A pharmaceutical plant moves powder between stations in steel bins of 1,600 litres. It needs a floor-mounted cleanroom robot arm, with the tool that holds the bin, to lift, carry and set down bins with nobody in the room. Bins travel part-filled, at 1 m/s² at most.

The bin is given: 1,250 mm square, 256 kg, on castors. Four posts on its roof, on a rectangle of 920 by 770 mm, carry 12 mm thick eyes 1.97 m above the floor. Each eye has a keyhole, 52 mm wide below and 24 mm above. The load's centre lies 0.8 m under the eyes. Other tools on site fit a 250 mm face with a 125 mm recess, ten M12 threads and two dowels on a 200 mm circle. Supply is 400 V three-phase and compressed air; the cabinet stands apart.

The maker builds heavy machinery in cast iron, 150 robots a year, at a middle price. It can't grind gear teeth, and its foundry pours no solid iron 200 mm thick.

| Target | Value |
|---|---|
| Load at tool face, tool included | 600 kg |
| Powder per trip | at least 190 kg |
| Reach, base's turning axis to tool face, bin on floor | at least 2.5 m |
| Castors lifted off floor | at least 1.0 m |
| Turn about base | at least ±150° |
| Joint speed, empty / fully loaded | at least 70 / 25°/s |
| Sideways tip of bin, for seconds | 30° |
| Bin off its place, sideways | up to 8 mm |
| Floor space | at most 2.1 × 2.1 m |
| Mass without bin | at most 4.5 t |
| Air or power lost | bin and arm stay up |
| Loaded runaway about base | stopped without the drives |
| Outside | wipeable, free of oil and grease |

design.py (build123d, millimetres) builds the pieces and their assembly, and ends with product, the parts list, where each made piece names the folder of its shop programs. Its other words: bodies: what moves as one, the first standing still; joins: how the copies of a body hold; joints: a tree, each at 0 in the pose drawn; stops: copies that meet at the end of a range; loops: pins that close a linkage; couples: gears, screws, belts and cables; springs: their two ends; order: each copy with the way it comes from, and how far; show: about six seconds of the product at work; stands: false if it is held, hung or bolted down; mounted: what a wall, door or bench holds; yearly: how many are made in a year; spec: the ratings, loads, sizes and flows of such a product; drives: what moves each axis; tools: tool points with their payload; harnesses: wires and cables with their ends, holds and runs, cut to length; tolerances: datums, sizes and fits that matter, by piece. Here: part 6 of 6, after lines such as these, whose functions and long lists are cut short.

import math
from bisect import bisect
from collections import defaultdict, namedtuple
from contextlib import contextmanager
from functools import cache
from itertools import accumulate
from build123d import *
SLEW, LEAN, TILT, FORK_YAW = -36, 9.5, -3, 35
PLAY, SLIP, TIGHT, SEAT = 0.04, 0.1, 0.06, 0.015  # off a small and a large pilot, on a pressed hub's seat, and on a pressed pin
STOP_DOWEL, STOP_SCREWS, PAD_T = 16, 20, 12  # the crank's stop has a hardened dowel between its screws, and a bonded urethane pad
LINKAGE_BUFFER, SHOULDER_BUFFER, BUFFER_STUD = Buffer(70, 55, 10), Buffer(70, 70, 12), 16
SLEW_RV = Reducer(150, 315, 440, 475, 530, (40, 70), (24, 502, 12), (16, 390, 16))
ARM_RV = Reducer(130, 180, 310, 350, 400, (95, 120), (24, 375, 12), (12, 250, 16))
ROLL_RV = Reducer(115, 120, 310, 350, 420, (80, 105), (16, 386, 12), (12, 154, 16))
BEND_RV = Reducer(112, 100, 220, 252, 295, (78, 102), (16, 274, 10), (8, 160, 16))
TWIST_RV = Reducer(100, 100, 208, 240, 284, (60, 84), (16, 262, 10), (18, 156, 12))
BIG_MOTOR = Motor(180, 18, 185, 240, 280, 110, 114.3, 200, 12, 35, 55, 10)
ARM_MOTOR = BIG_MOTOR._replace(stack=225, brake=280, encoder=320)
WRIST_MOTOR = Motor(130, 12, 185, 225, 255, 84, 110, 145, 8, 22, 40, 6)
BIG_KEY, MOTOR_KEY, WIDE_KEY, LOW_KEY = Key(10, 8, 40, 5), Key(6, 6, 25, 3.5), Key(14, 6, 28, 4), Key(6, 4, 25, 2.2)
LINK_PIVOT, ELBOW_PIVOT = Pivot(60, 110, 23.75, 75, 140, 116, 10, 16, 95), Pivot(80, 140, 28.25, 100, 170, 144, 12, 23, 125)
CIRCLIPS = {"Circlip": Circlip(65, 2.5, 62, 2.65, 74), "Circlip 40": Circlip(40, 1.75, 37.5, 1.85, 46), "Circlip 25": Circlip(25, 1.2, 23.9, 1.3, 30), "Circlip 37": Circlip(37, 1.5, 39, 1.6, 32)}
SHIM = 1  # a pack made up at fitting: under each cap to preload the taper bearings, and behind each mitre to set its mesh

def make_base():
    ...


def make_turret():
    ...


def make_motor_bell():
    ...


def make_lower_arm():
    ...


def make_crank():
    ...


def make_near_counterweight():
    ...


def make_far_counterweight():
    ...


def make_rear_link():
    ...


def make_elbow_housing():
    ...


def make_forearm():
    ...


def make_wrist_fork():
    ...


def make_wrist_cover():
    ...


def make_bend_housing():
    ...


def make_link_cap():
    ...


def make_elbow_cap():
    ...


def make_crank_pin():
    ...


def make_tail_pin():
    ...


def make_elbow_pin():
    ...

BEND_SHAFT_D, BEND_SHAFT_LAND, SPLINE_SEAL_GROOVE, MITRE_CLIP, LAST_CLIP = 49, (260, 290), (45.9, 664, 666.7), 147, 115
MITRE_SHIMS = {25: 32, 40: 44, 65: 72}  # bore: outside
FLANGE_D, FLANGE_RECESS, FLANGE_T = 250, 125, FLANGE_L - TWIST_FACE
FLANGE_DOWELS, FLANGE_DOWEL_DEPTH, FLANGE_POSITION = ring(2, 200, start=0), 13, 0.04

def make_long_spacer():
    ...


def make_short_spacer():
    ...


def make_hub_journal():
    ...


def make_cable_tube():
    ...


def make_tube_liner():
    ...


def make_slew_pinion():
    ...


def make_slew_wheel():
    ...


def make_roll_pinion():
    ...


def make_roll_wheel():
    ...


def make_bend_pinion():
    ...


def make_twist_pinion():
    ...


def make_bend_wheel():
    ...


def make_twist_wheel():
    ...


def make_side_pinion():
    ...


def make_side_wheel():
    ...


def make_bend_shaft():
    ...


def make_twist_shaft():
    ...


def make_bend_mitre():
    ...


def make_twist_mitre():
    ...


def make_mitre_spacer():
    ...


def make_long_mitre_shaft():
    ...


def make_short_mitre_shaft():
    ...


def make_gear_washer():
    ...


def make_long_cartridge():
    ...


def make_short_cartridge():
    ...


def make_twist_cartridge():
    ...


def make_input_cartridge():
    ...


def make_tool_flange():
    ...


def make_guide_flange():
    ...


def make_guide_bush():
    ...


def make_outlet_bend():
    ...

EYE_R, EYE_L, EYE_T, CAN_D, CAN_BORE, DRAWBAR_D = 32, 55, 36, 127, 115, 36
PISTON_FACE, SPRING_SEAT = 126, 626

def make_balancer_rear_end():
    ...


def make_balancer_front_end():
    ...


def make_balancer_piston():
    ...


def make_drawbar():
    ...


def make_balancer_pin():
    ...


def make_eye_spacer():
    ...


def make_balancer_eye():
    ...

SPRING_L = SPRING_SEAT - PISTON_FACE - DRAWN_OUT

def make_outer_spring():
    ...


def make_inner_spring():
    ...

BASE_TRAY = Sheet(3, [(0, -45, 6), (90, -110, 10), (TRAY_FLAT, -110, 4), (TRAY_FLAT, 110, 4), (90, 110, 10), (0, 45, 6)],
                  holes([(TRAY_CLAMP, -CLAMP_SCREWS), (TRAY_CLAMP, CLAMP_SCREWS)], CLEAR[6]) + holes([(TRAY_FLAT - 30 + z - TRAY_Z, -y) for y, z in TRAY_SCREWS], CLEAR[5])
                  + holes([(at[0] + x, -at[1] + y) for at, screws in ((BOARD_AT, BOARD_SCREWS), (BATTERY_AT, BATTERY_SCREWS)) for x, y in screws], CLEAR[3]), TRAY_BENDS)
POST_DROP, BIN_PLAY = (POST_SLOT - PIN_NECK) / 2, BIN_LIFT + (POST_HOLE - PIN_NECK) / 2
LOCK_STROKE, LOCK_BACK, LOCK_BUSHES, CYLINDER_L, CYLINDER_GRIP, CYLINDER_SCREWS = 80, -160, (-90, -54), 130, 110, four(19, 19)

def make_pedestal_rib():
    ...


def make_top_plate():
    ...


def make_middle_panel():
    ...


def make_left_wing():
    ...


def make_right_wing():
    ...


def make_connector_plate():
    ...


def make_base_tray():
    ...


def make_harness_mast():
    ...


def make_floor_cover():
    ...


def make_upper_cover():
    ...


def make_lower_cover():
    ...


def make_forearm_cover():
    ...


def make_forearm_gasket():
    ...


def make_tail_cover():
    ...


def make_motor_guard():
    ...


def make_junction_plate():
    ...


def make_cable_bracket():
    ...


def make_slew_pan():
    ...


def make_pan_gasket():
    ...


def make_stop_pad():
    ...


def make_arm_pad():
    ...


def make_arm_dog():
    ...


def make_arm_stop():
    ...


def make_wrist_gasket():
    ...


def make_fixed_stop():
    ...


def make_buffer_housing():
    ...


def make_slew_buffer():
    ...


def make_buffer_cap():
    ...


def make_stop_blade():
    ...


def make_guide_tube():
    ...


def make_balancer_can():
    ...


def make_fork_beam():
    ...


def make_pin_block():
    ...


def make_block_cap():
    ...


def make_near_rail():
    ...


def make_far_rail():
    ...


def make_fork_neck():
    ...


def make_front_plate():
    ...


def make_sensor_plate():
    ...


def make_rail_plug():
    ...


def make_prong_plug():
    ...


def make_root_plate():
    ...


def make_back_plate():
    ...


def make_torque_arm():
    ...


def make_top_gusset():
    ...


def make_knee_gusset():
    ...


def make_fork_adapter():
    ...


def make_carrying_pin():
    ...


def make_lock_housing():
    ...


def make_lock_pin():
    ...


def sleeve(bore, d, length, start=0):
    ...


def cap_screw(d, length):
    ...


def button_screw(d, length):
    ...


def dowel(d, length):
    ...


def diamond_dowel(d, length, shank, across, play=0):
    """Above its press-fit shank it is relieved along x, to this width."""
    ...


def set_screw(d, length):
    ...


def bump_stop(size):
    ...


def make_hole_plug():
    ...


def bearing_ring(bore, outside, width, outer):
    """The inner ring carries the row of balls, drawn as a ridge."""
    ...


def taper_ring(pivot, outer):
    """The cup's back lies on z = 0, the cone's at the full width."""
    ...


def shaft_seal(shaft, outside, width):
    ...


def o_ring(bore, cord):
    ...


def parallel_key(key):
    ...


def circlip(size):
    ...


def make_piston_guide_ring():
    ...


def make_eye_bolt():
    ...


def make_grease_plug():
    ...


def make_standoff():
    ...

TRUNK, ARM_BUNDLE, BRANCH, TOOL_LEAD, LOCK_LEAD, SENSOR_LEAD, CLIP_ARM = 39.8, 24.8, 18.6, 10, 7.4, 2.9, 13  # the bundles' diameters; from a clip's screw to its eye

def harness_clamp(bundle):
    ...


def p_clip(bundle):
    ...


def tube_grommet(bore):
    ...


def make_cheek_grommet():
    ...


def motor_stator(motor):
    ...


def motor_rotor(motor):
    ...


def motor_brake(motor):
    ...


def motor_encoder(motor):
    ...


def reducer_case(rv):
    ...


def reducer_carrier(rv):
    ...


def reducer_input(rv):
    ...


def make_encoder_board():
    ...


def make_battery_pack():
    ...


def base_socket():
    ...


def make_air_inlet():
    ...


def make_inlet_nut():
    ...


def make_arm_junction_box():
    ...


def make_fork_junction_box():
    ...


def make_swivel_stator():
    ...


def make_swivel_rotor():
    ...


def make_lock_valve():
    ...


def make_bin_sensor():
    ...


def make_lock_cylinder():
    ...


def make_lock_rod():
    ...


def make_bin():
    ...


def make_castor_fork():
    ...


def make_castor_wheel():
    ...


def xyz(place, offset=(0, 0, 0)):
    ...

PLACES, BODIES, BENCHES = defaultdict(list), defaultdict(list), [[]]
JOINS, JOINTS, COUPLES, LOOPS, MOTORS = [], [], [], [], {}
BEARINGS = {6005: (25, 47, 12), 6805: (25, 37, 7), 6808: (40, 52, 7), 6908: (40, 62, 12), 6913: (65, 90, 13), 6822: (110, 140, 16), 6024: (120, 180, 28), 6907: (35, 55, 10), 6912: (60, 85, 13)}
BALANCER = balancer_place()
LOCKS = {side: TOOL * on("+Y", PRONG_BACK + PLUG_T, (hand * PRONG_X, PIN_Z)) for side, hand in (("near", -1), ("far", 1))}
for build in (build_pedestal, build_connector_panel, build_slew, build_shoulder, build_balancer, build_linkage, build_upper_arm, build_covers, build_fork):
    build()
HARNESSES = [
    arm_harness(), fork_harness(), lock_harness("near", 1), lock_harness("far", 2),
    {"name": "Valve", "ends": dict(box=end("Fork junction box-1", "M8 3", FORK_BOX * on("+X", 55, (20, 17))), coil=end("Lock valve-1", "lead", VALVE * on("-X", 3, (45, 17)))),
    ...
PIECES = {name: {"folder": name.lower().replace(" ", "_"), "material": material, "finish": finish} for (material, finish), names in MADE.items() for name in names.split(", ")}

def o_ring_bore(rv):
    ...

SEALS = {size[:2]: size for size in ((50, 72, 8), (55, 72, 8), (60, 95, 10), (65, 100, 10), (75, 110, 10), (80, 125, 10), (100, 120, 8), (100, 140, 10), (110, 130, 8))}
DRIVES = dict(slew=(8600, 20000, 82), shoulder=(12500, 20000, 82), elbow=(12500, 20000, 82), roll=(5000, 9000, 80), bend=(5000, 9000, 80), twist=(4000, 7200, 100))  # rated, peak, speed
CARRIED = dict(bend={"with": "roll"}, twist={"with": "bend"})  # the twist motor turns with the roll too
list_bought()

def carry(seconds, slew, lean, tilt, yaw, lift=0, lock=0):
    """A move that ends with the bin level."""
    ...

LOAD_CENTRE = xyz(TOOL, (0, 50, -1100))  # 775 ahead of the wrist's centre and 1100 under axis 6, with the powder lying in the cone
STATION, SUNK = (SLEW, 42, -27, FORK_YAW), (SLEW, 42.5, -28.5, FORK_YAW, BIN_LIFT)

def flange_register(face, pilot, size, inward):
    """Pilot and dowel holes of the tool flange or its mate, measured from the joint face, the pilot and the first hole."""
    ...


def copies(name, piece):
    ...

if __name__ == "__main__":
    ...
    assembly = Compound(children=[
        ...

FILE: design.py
        *copies("Pedestal rib", make_pedestal_rib()),  # Pedestal rib
        *copies("Top plate", make_top_plate()),  # Top plate
        *copies("Middle panel", make_middle_panel()),  # Middle panel
        *copies("Left wing", make_left_wing()),  # Left wing
        *copies("Right wing", make_right_wing()),  # Right wing
        *copies("Base", make_base()),  # Base
        *copies("Floor cover", make_floor_cover()),  # Floor cover
        *copies("Connector plate", make_connector_plate()),  # Connector plate
        *copies("Base tray", make_base_tray()),  # Base tray
        *copies("Encoder board", make_encoder_board()),  # Encoder board
        *copies("Slew pan", make_slew_pan()),  # Slew pan
        *copies("Pan gasket", make_pan_gasket()),  # Pan gasket
        *copies("Slew wheel", make_slew_wheel()),  # Slew wheel
        *copies("Turret", make_turret()),  # Turret
        *copies("Stop blade", make_stop_blade()),  # Stop blade
        *copies("Buffer housing", make_buffer_housing()),  # Buffer housing
        *copies("Slew buffer", make_slew_buffer()),  # Slew buffer
        *copies("Buffer cap", make_buffer_cap()),  # Buffer cap
        *copies("Cable tube", make_cable_tube()),  # Cable tube
        *copies("Tube liner", make_tube_liner()),  # Tube liner
        *copies("Harness mast", make_harness_mast()),  # Harness mast
        *copies("Slew pinion", make_slew_pinion()),  # Slew pinion
        *copies("Arm stop", make_arm_stop()),  # Arm stop
        *copies("Arm pad", make_arm_pad()),  # Arm pad
        *copies("Lower arm", make_lower_arm()),  # Lower arm
        *copies("Hub journal", make_hub_journal()),  # Hub journal
        *copies("Arm dog", make_arm_dog()),  # Arm dog
        *copies("Motor bell", make_motor_bell()),  # Motor bell
        *copies("Crank", make_crank()),  # Crank
        *copies("Fixed stop", make_fixed_stop()),  # Fixed stop
        *copies("Stop pad", make_stop_pad()),  # Stop pad
        *copies("Drawbar", make_drawbar()),  # Drawbar
        *copies("Balancer front end", make_balancer_front_end()),  # Balancer front end
        *copies("Balancer eye", make_balancer_eye()),  # Balancer eye
        *copies("Inner spring", make_inner_spring()),  # Inner spring
        *copies("Outer spring", make_outer_spring()),  # Outer spring
        *copies("Balancer piston", make_balancer_piston()),  # Balancer piston
        *copies("Balancer can", make_balancer_can()),  # Balancer can
        *copies("Balancer rear end", make_balancer_rear_end()),  # Balancer rear end
        *copies("Eye spacer", make_eye_spacer()),  # Eye spacer
        *copies("Balancer pin", make_balancer_pin()),  # Balancer pin
        *copies("Gear washer", make_gear_washer()),  # Gear washer
        *copies("Elbow housing", make_elbow_housing()),  # Elbow housing
        *copies("Elbow pin", make_elbow_pin()),  # Elbow pin
        *copies("Elbow cap", make_elbow_cap()),  # Elbow cap
        *copies("Rear link", make_rear_link()),  # Rear link
        *copies("Crank pin", make_crank_pin()),  # Crank pin
        *copies("Link cap", make_link_cap()),  # Link cap
        *copies("Tail pin", make_tail_pin()),  # Tail pin
        *copies("Near counterweight", make_near_counterweight()),  # Near counterweight
        *copies("Far counterweight", make_far_counterweight()),  # Far counterweight
        *copies("Bend shaft", make_bend_shaft()),  # Bend shaft
        *copies("Bend wheel", make_bend_wheel()),  # Bend wheel
        *copies("Twist shaft", make_twist_shaft()),  # Twist shaft
        *copies("Twist wheel", make_twist_wheel()),  # Twist wheel
        *copies("Roll wheel", make_roll_wheel()),  # Roll wheel
        *copies("Forearm", make_forearm()),  # Forearm
        *copies("Wrist fork", make_wrist_fork()),  # Wrist fork
        *copies("Outlet bend", make_outlet_bend()),  # Outlet bend
        *copies("Guide bush", make_guide_bush()),  # Guide bush
        *copies("Long mitre shaft", make_long_mitre_shaft()),  # Long mitre shaft
        *copies("Long cartridge", make_long_cartridge()),  # Long cartridge
        *copies("Long spacer", make_long_spacer()),  # Long spacer
        *copies("Short mitre shaft", make_short_mitre_shaft()),  # Short mitre shaft
        *copies("Short cartridge", make_short_cartridge()),  # Short cartridge
        *copies("Short spacer", make_short_spacer()),  # Short spacer
        *copies("Bend mitre", make_bend_mitre()),  # Bend mitre
        *copies("Input cartridge", make_input_cartridge()),  # Input cartridge
        *copies("Twist mitre", make_twist_mitre()),  # Twist mitre
        *copies("Mitre spacer", make_mitre_spacer()),  # Mitre spacer
        *copies("Bend housing", make_bend_housing()),  # Bend housing
        *copies("Twist cartridge", make_twist_cartridge()),  # Twist cartridge
        *copies("Side pinion", make_side_pinion()),  # Side pinion
        *copies("Side wheel", make_side_wheel()),  # Side wheel
        *copies("Wrist gasket", make_wrist_gasket()),  # Wrist gasket
        *copies("Wrist cover", make_wrist_cover()),  # Wrist cover
        *copies("Tool flange", make_tool_flange()),  # Tool flange
        *copies("Guide tube", make_guide_tube()),  # Guide tube
        *copies("Guide flange", make_guide_flange()),  # Guide flange
        *copies("Roll pinion", make_roll_pinion()),  # Roll pinion
        *copies("Bend pinion", make_bend_pinion()),  # Bend pinion
        *copies("Twist pinion", make_twist_pinion()),  # Twist pinion
        *copies("Upper cover", make_upper_cover()),  # Upper cover
        *copies("Lower cover", make_lower_cover()),  # Lower cover
        *copies("Tail cover", make_tail_cover()),  # Tail cover
        *copies("Motor guard", make_motor_guard()),  # Motor guard
        *copies("Junction plate", make_junction_plate()),  # Junction plate
        *copies("Cable bracket", make_cable_bracket()),  # Cable bracket
        *copies("Forearm gasket", make_forearm_gasket()),  # Forearm gasket
        *copies("Forearm cover", make_forearm_cover()),  # Forearm cover
        *copies("Torque arm", make_torque_arm()),  # Torque arm
        *copies("Fork beam", make_fork_beam()),  # Fork beam
        *copies("Back plate", make_back_plate()),  # Back plate
        *copies("Top gusset", make_top_gusset()),  # Top gusset
        *copies("Fork neck", make_fork_neck()),  # Fork neck
        *copies("Fork adapter", make_fork_adapter()),  # Fork adapter
        *copies("Near rail", make_near_rail()),  # Near rail
        *copies("Rail plug", make_rail_plug()),  # Rail plug
        *copies("Pin block", make_pin_block()),  # Pin block
        *copies("Prong plug", make_prong_plug()),  # Prong plug
        *copies("Knee gusset", make_knee_gusset()),  # Knee gusset
        *copies("Root plate", make_root_plate()),  # Root plate
        *copies("Front plate", make_front_plate()),  # Front plate
        *copies("Block cap", make_block_cap()),  # Block cap
        *copies("Carrying pin", make_carrying_pin()),  # Carrying pin
        *copies("Lock housing", make_lock_housing()),  # Lock housing
        *copies("Lock pin", make_lock_pin()),  # Lock pin
        *copies("Far rail", make_far_rail()),  # Far rail
        *copies("Sensor plate", make_sensor_plate()),  # Sensor plate
        *copies("Air inlet", make_air_inlet()),  # Air inlet
        *copies("Arm clamp", harness_clamp(ARM_BUNDLE)),  # Arm clamp
        *copies("Arm junction box", make_arm_junction_box()),  # Arm junction box
        *copies("Arm motor brake", motor_brake(ARM_MOTOR)),  # Arm motor brake
        *copies("Arm motor encoder", motor_encoder(ARM_MOTOR)),  # Arm motor encoder
        *copies("Arm motor rotor", motor_rotor(ARM_MOTOR)),  # Arm motor rotor
        *copies("Arm motor stator", motor_stator(ARM_MOTOR)),  # Arm motor stator
        *copies("Arm reducer O-ring", o_ring(o_ring_bore(ARM_RV), 2)),  # Arm reducer O-ring
        *copies("Arm reducer carrier", reducer_carrier(ARM_RV)),  # Arm reducer carrier
        *copies("Arm reducer case", reducer_case(ARM_RV)),  # Arm reducer case
        *copies("Arm reducer input", reducer_input(ARM_RV)),  # Arm reducer input
        *copies("Battery pack", make_battery_pack()),  # Battery pack
        *copies("Bearing 6005 inner", bearing_ring(*BEARINGS[6005], outer=False)),  # Bearing 6005 inner
        *copies("Bearing 6005 outer", bearing_ring(*BEARINGS[6005], outer=True)),  # Bearing 6005 outer
        *copies("Bearing 6024 inner", bearing_ring(*BEARINGS[6024], outer=False)),  # Bearing 6024 inner
        *copies("Bearing 6024 outer", bearing_ring(*BEARINGS[6024], outer=True)),  # Bearing 6024 outer
        *copies("Bearing 6805 inner", bearing_ring(*BEARINGS[6805], outer=False)),  # Bearing 6805 inner
        *copies("Bearing 6805 outer", bearing_ring(*BEARINGS[6805], outer=True)),  # Bearing 6805 outer
        *copies("Bearing 6808 inner", bearing_ring(*BEARINGS[6808], outer=False)),  # Bearing 6808 inner
        *copies("Bearing 6808 outer", bearing_ring(*BEARINGS[6808], outer=True)),  # Bearing 6808 outer
        *copies("Bearing 6822 inner", bearing_ring(*BEARINGS[6822], outer=False)),  # Bearing 6822 inner
        *copies("Bearing 6822 outer", bearing_ring(*BEARINGS[6822], outer=True)),  # Bearing 6822 outer
        *copies("Bearing 6907 inner", bearing_ring(*BEARINGS[6907], outer=False)),  # Bearing 6907 inner
        *copies("Bearing 6907 outer", bearing_ring(*BEARINGS[6907], outer=True)),  # Bearing 6907 outer
        *copies("Bearing 6908 inner", bearing_ring(*BEARINGS[6908], outer=False)),  # Bearing 6908 inner
        *copies("Bearing 6908 outer", bearing_ring(*BEARINGS[6908], outer=True)),  # Bearing 6908 outer
        *copies("Bearing 6912 inner", bearing_ring(*BEARINGS[6912], outer=False)),  # Bearing 6912 inner
        *copies("Bearing 6912 outer", bearing_ring(*BEARINGS[6912], outer=True)),  # Bearing 6912 outer
        *copies("Bearing 6913 inner", bearing_ring(*BEARINGS[6913], outer=False)),  # Bearing 6913 inner
        *copies("Bearing 6913 outer", bearing_ring(*BEARINGS[6913], outer=True)),  # Bearing 6913 outer
        *copies("Bearing 30212 cone", taper_ring(LINK_PIVOT, outer=False)),  # Bearing 30212 cone
        *copies("Bearing 30212 cup", taper_ring(LINK_PIVOT, outer=True)),  # Bearing 30212 cup
        *copies("Bearing 30216 cone", taper_ring(ELBOW_PIVOT, outer=False)),  # Bearing 30216 cone
        *copies("Bearing 30216 cup", taper_ring(ELBOW_PIVOT, outer=True)),  # Bearing 30216 cup
        *copies("Bend reducer O-ring", o_ring(o_ring_bore(BEND_RV), 2)),  # Bend reducer O-ring
        *copies("Bend reducer carrier", reducer_carrier(BEND_RV)),  # Bend reducer carrier
        *copies("Bend reducer case", reducer_case(BEND_RV)),  # Bend reducer case
        *copies("Bend reducer input", reducer_input(BEND_RV)),  # Bend reducer input
        *copies("Bin", make_bin()),  # Bin
        *copies("Bin sensor", make_bin_sensor()),  # Bin sensor
        *copies("Branch clamp", harness_clamp(BRANCH)),  # Branch clamp
        *copies("Bush 30", sleeve(30, 36, EYE_T)),  # Bush 30
        *copies("Button screw M6x12", button_screw(6, 12)),  # Button screw M6x12
        *copies("Button screw M10x20", button_screw(10, 20)),  # Button screw M10x20
        *copies("Castor fork", make_castor_fork()),  # Castor fork
        *copies("Castor wheel", make_castor_wheel()),  # Castor wheel
        *copies("Cheek grommet", make_cheek_grommet()),  # Cheek grommet
        *copies("Circlip", circlip(CIRCLIPS["Circlip"])),  # Circlip
        *copies("Circlip 25", circlip(CIRCLIPS["Circlip 25"])),  # Circlip 25
        *copies("Circlip 37", circlip(CIRCLIPS["Circlip 37"])),  # Circlip 37
        *copies("Circlip 40", circlip(CIRCLIPS["Circlip 40"])),  # Circlip 40
        *copies("Diamond dowel", diamond_dowel(16, 50, 20, 12)),  # Diamond dowel
        *copies("Drawbar bush", sleeve(DRAWBAR_D, 42, 24)),  # Drawbar bush
        *copies("Drawbar stud", sleeve(0, 16, 45, -45)),  # Drawbar stud
        *copies("Drawbar wiper", shaft_seal(DRAWBAR_D, 46, 7)),  # Drawbar wiper
        *copies("Earth screw", button_screw(6, 8)),  # Earth screw
        *copies("Earth washer", sleeve(6.4, 12, 1.6)),  # Earth washer

        *copies("Eye bolt", make_eye_bolt()),  # Eye bolt
        *copies("Flange dowel", diamond_dowel(12, 30, FLANGE_DOWEL_DEPTH, 4, PLAY)),  # Flange dowel
        *copies("Foot dowel", dowel(16, 50)),  # Foot dowel
        *copies("Foot washer", sleeve(21, 37, 3)),  # Foot washer
        *copies("Fork junction box", make_fork_junction_box()),  # Fork junction box
        *copies("Fork screw", cap_screw(12, 45)),  # Fork screw
        *copies("Grease plug", make_grease_plug()),  # Grease plug
        *copies("Guide O-ring", o_ring(14, 1.5)),  # Guide O-ring
        *copies("Guide grommet", tube_grommet(13)),  # Guide grommet
        *copies("Hole plug", make_hole_plug()),  # Hole plug
        *copies("Inlet nut", make_inlet_nut()),  # Inlet nut
        *copies("Key 6x4x25", parallel_key(LOW_KEY)),  # Key 6x4x25
        *copies("Key 6x6x25", parallel_key(MOTOR_KEY)),  # Key 6x6x25
        *copies("Key 10x8x40", parallel_key(BIG_KEY)),  # Key 10x8x40
        *copies("Key 14x6x28", parallel_key(WIDE_KEY)),  # Key 14x6x28
        *copies("Lead clip", p_clip(TOOL_LEAD)),  # Lead clip
        *copies("Linkage buffer", bump_stop(LINKAGE_BUFFER)),  # Linkage buffer
        *copies("Lock clip", p_clip(LOCK_LEAD)),  # Lock clip
        *copies("Lock cylinder", make_lock_cylinder()),  # Lock cylinder
        *copies("Lock rod", make_lock_rod()),  # Lock rod
        *copies("Lock valve", make_lock_valve()),  # Lock valve
        *copies("Main motor brake", motor_brake(BIG_MOTOR)),  # Main motor brake
        *copies("Main motor encoder", motor_encoder(BIG_MOTOR)),  # Main motor encoder
        *copies("Main motor rotor", motor_rotor(BIG_MOTOR)),  # Main motor rotor
        *copies("Main motor stator", motor_stator(BIG_MOTOR)),  # Main motor stator
        *copies("Motor O-ring", o_ring(WRIST_MOTOR.pilot - 4, 2)),  # Motor O-ring
        *copies("Outlet grommet", tube_grommet(15)),  # Outlet grommet
        *copies("Pan dowel", dowel(6, 20)),  # Pan dowel
        *copies("Piston guide ring", make_piston_guide_ring()),  # Piston guide ring
        *copies("Power socket", base_socket()),  # Power socket
        *copies("Rail dowel", dowel(8, 24)),  # Rail dowel
        *copies("Roll reducer O-ring", o_ring(o_ring_bore(ROLL_RV), 2)),  # Roll reducer O-ring
        *copies("Roll reducer carrier", reducer_carrier(ROLL_RV)),  # Roll reducer carrier
        *copies("Roll reducer case", reducer_case(ROLL_RV)),  # Roll reducer case
        *copies("Roll reducer input", reducer_input(ROLL_RV)),  # Roll reducer input
        *copies("Screw M3x6", cap_screw(3, 6)),  # Screw M3x6
        *copies("Screw M3x8", cap_screw(3, 8)),  # Screw M3x8
        *copies("Screw M4x8", cap_screw(4, 8)),  # Screw M4x8
        *copies("Screw M4x16", cap_screw(4, 16)),  # Screw M4x16
        *copies("Screw M5x8", cap_screw(5, 8)),  # Screw M5x8
        *copies("Screw M5x12", cap_screw(5, 12)),  # Screw M5x12
        *copies("Screw M5x40", cap_screw(5, 40)),  # Screw M5x40
        *copies("Screw M5x120", cap_screw(5, 120)),  # Screw M5x120
        *copies("Screw M6x16", cap_screw(6, 16)),  # Screw M6x16
        *copies("Screw M6x20", cap_screw(6, 20)),  # Screw M6x20
        *copies("Screw M6x25", cap_screw(6, 25)),  # Screw M6x25
        *copies("Screw M6x35", cap_screw(6, 35)),  # Screw M6x35
        *copies("Screw M6x40", cap_screw(6, 40)),  # Screw M6x40
        *copies("Screw M6x50", cap_screw(6, 50)),  # Screw M6x50
        *copies("Screw M6x55", cap_screw(6, 55)),  # Screw M6x55
        *copies("Screw M6x60", cap_screw(6, 60)),  # Screw M6x60
        *copies("Screw M6x90", cap_screw(6, 90)),  # Screw M6x90
        *copies("Screw M8x16", cap_screw(8, 16)),  # Screw M8x16
        *copies("Screw M8x20", cap_screw(8, 20)),  # Screw M8x20
        *copies("Screw M8x25", cap_screw(8, 25)),  # Screw M8x25
        *copies("Screw M8x30", cap_screw(8, 30)),  # Screw M8x30
        *copies("Screw M8x70", cap_screw(8, 70)),  # Screw M8x70
        *copies("Screw M10x30", cap_screw(10, 30)),  # Screw M10x30
        *copies("Screw M10x35", cap_screw(10, 35)),  # Screw M10x35
        *copies("Screw M10x40", cap_screw(10, 40)),  # Screw M10x40
        *copies("Screw M10x50", cap_screw(10, 50)),  # Screw M10x50
        *copies("Screw M10x60", cap_screw(10, 60)),  # Screw M10x60
        *copies("Screw M12x30", cap_screw(12, 30)),  # Screw M12x30
        *copies("Screw M12x40", cap_screw(12, 40)),  # Screw M12x40
        *copies("Screw M12x45", cap_screw(12, 45)),  # Screw M12x45
        *copies("Screw M12x50", cap_screw(12, 50)),  # Screw M12x50
        *copies("Screw M12x70", cap_screw(12, 70)),  # Screw M12x70
        *copies("Screw M12x85", cap_screw(12, 85)),  # Screw M12x85
        *copies("Screw M16x40", cap_screw(16, 40)),  # Screw M16x40
        *copies("Screw M16x45", cap_screw(16, 45)),  # Screw M16x45
        *copies("Screw M16x50", cap_screw(16, 50)),  # Screw M16x50
        *copies("Screw M16x55", cap_screw(16, 55)),  # Screw M16x55
        *copies("Screw M16x65", cap_screw(16, 65)),  # Screw M16x65
        *copies("Screw M16x120", cap_screw(16, 120)),  # Screw M16x120
        *copies("Screw M16x140", cap_screw(16, 140)),  # Screw M16x140
        *copies("Screw M20x70", cap_screw(20, 70)),  # Screw M20x70
        *copies("Screw M20x180", cap_screw(20, 180)),  # Screw M20x180
        *copies("Sensor clip", p_clip(SENSOR_LEAD)),  # Sensor clip
        *copies("Set screw M6x6", set_screw(6, 6)),  # Set screw M6x6
        *copies("Set screw M8x16", set_screw(8, 16)),  # Set screw M8x16
        *copies("Shaft seal 50x72", shaft_seal(*SEALS[50, 72])),  # Shaft seal 50x72
        *copies("Shaft seal 55x72", shaft_seal(*SEALS[55, 72])),  # Shaft seal 55x72
        *copies("Shaft seal 60x95", shaft_seal(*SEALS[60, 95])),  # Shaft seal 60x95
        *copies("Shaft seal 65x100", shaft_seal(*SEALS[65, 100])),  # Shaft seal 65x100
        *copies("Shaft seal 75x110", shaft_seal(*SEALS[75, 110])),  # Shaft seal 75x110
        *copies("Shaft seal 80x125", shaft_seal(*SEALS[80, 125])),  # Shaft seal 80x125
        *copies("Shaft seal 100x120", shaft_seal(*SEALS[100, 120])),  # Shaft seal 100x120
        *copies("Shaft seal 100x140", shaft_seal(*SEALS[100, 140])),  # Shaft seal 100x140
        *copies("Shaft seal 110x130", shaft_seal(*SEALS[110, 130])),  # Shaft seal 110x130
        *copies("Shim 25", sleeve(25 + PLAY, MITRE_SHIMS[25], SHIM)),  # Shim 25
        *copies("Shim 40", sleeve(40 + PLAY, MITRE_SHIMS[40], SHIM)),  # Shim 40
        *copies("Shim 60", sleeve(LINK_PIVOT.pin, LINK_PIVOT.sleeve, SHIM)),  # Shim 60
        *copies("Shim 65", sleeve(65 + PLAY, MITRE_SHIMS[65], SHIM)),  # Shim 65
        *copies("Shim 80", sleeve(ELBOW_PIVOT.pin, ELBOW_PIVOT.sleeve, SHIM)),  # Shim 80
        *copies("Shoulder buffer", bump_stop(SHOULDER_BUFFER)),  # Shoulder buffer
        *copies("Signal socket", base_socket()),  # Signal socket
        *copies("Slew motor O-ring", o_ring(int(BIG_MOTOR.pilot) - 4, 2)),  # Slew motor O-ring
        *copies("Slew reducer O-ring", o_ring(o_ring_bore(SLEW_RV), 2)),  # Slew reducer O-ring
        *copies("Slew reducer carrier", reducer_carrier(SLEW_RV)),  # Slew reducer carrier
        *copies("Slew reducer case", reducer_case(SLEW_RV)),  # Slew reducer case
        *copies("Slew reducer input", reducer_input(SLEW_RV)),  # Slew reducer input
        *copies("Spline O-ring", o_ring(round(SPLINE_SEAL_GROOVE[0]), 2)),  # Spline O-ring
        *copies("Standoff", make_standoff()),  # Standoff
        *copies("Stop dowel", dowel(STOP_DOWEL + SEAT, 40)),  # Stop dowel
        *copies("Strap screw with thread lock", cap_screw(6, 16)),  # Strap screw with thread lock
        *copies("Swivel rotor", make_swivel_rotor()),  # Swivel rotor
        *copies("Swivel stator", make_swivel_stator()),  # Swivel stator
        *copies("Trunk clamp", harness_clamp(TRUNK)),  # Trunk clamp
        *copies("Twist reducer O-ring", o_ring(o_ring_bore(TWIST_RV), 2)),  # Twist reducer O-ring
        *copies("Twist reducer carrier", reducer_carrier(TWIST_RV)),  # Twist reducer carrier
        *copies("Twist reducer case", reducer_case(TWIST_RV)),  # Twist reducer case
        *copies("Twist reducer input", reducer_input(TWIST_RV)),  # Twist reducer input
        *copies("Wrist motor brake", motor_brake(WRIST_MOTOR)),  # Wrist motor brake
        *copies("Wrist motor encoder", motor_encoder(WRIST_MOTOR)),  # Wrist motor encoder
        *copies("Wrist motor rotor", motor_rotor(WRIST_MOTOR)),  # Wrist motor rotor
        *copies("Wrist motor stator", motor_stator(WRIST_MOTOR)),  # Wrist motor stator
        *copies("Wrist socket", base_socket()),  # Wrist socket
    ])

product = {
    "name": "Cleanroom handling robot, six axes, 600 kg, with pedestal and bin fork",
    "yearly": 150,
    "pieces": PIECES,
    "bodies": dict(BODIES),
    "joins": JOINS,
    "joints": JOINTS,
    "loops": LOOPS,
    "couples": COUPLES,
    "stops": [{"joint": f"{side} lock", "at": at, "between": [f"Lock rod-{k + 1}", f"Lock cylinder-{k + 1}"]} for k, side in enumerate(LOCKS) for at in (-LOCK_STROKE, 0)]
    + [{"joint": "bin", "at": at, "between": ["Bin-1", "Carrying pin-1"]} for at in (0, BIN_PLAY)],
    "springs": [{"copy": f"{name} spring-1", "from": ["drawbar", xyz(BALANCER, (0, 0, SPRING_SEAT - SPRING_L))], "to": ["balancer", xyz(BALANCER, (0, 0, SPRING_SEAT))]} for name in ("Outer", "Inner")],
    "drives": [{"joint": axis, "by": [MOTORS[axis]["stator"], MOTORS[axis]["rotor"]], "rated": rated, "peak": peak, "speed": speed, "brake": True, **CARRIED.get(axis, {})} for axis, (rated, peak, speed) in DRIVES.items()]
    + [{"joint": f"{side} lock", "by": [f"Lock cylinder-{k + 1}", f"Lock rod-{k + 1}"], "rated": 500, "peak": 600, "speed": 150} for k, side in enumerate(LOCKS)],
    # The payload counts the fork in, and is rated where it hangs: 130 kg of fork, the bin of 256 kg, and 214 kg of powder.
    "tools": [{"on": "Tool flange-1", "at": LOAD_CENTRE, "payload_kg": 600}],
    # Rails, all from the cabinet, whose two-channel stop circuit cuts the drives and lets the brakes fall in:
    #   six 400 V inverter outputs, 24 to 30 A (peak 60) by the power socket and M40 plugs to axes 1 to 3, 13 A (peak 25) by the wrist socket and M23 plugs to axes 4 to 6;
    #   an earth core to each motor, and one to the base's own earth screw; the motor cables' screens are clamped to the plugs' shells at both ends;
    #   24 V for the brakes, 1.1 A and 0.5 A each, from six brake relays: a pair in each motor's cable;
    #   5 V, 0.8 A, and six serial pairs for the encoders: signal socket, encoder board (2 A fuse, 3.6 V back-up), a screened cable to each M12;
    #   their screens, and those of the six pairs from the socket, meet on the board, which earths them through its spacers to the tray and passes them on to the signal socket;
    #   24 V, 0.2 A, fused at 1 A, for the fork's two lock switches and two bin sensors: signal socket, a screened cable, the arm's box, guide tube, the swivel's slip rings, the fork's box;
    #   the valve by the same way, switched on both leads by two safe outputs. They can be set while no bin is present or while it stands,
    #   never while it hangs, and stay set until the fork is clear or in place; the fork lifts a bin only once both locks report.
    "harnesses": HARNESSES,
    # Both of the dog's dowels bear its blow, so both are round and tight: the dog is screwed to its arm, reamed with it, and marked as its mate
    "tolerances": {"Tool flange": flange_register(FLANGE_T, FLANGE_RECESS, "H7", -1), "Fork adapter": flange_register(0, FLANGE_RECESS - PLAY, "h8", 1),
                   "together": [["Lower arm", "Arm dog"]]},
    "order": BENCHES[0],
    "show": [carry(1.2, *STATION), carry(0.2, *SUNK), carry(0.3, *SUNK, -LOCK_STROKE), carry(0.3, *SUNK), carry(0.2, *STATION), carry(1.6, 35, -18, 11, FORK_YAW),
             carry(1.2, 75, 0, 7, 0), carry(1.8, SLEW, LEAN, TILT, FORK_YAW)],
    "stands": False,
    "mounted": ["Floor plate-1"],  # on eight M20 anchors, which belong to the building
    "spec": {"grams": (2700 + 1200 + 130) * 1000, "volts": 400, "mates": [["Tool flange-1", "PCD 200"]],
             "loads": [{"on": "Tool flange-1", "newtons": 5900, "way": [0, 0, -1], "at": LOAD_CENTRE}]},
}
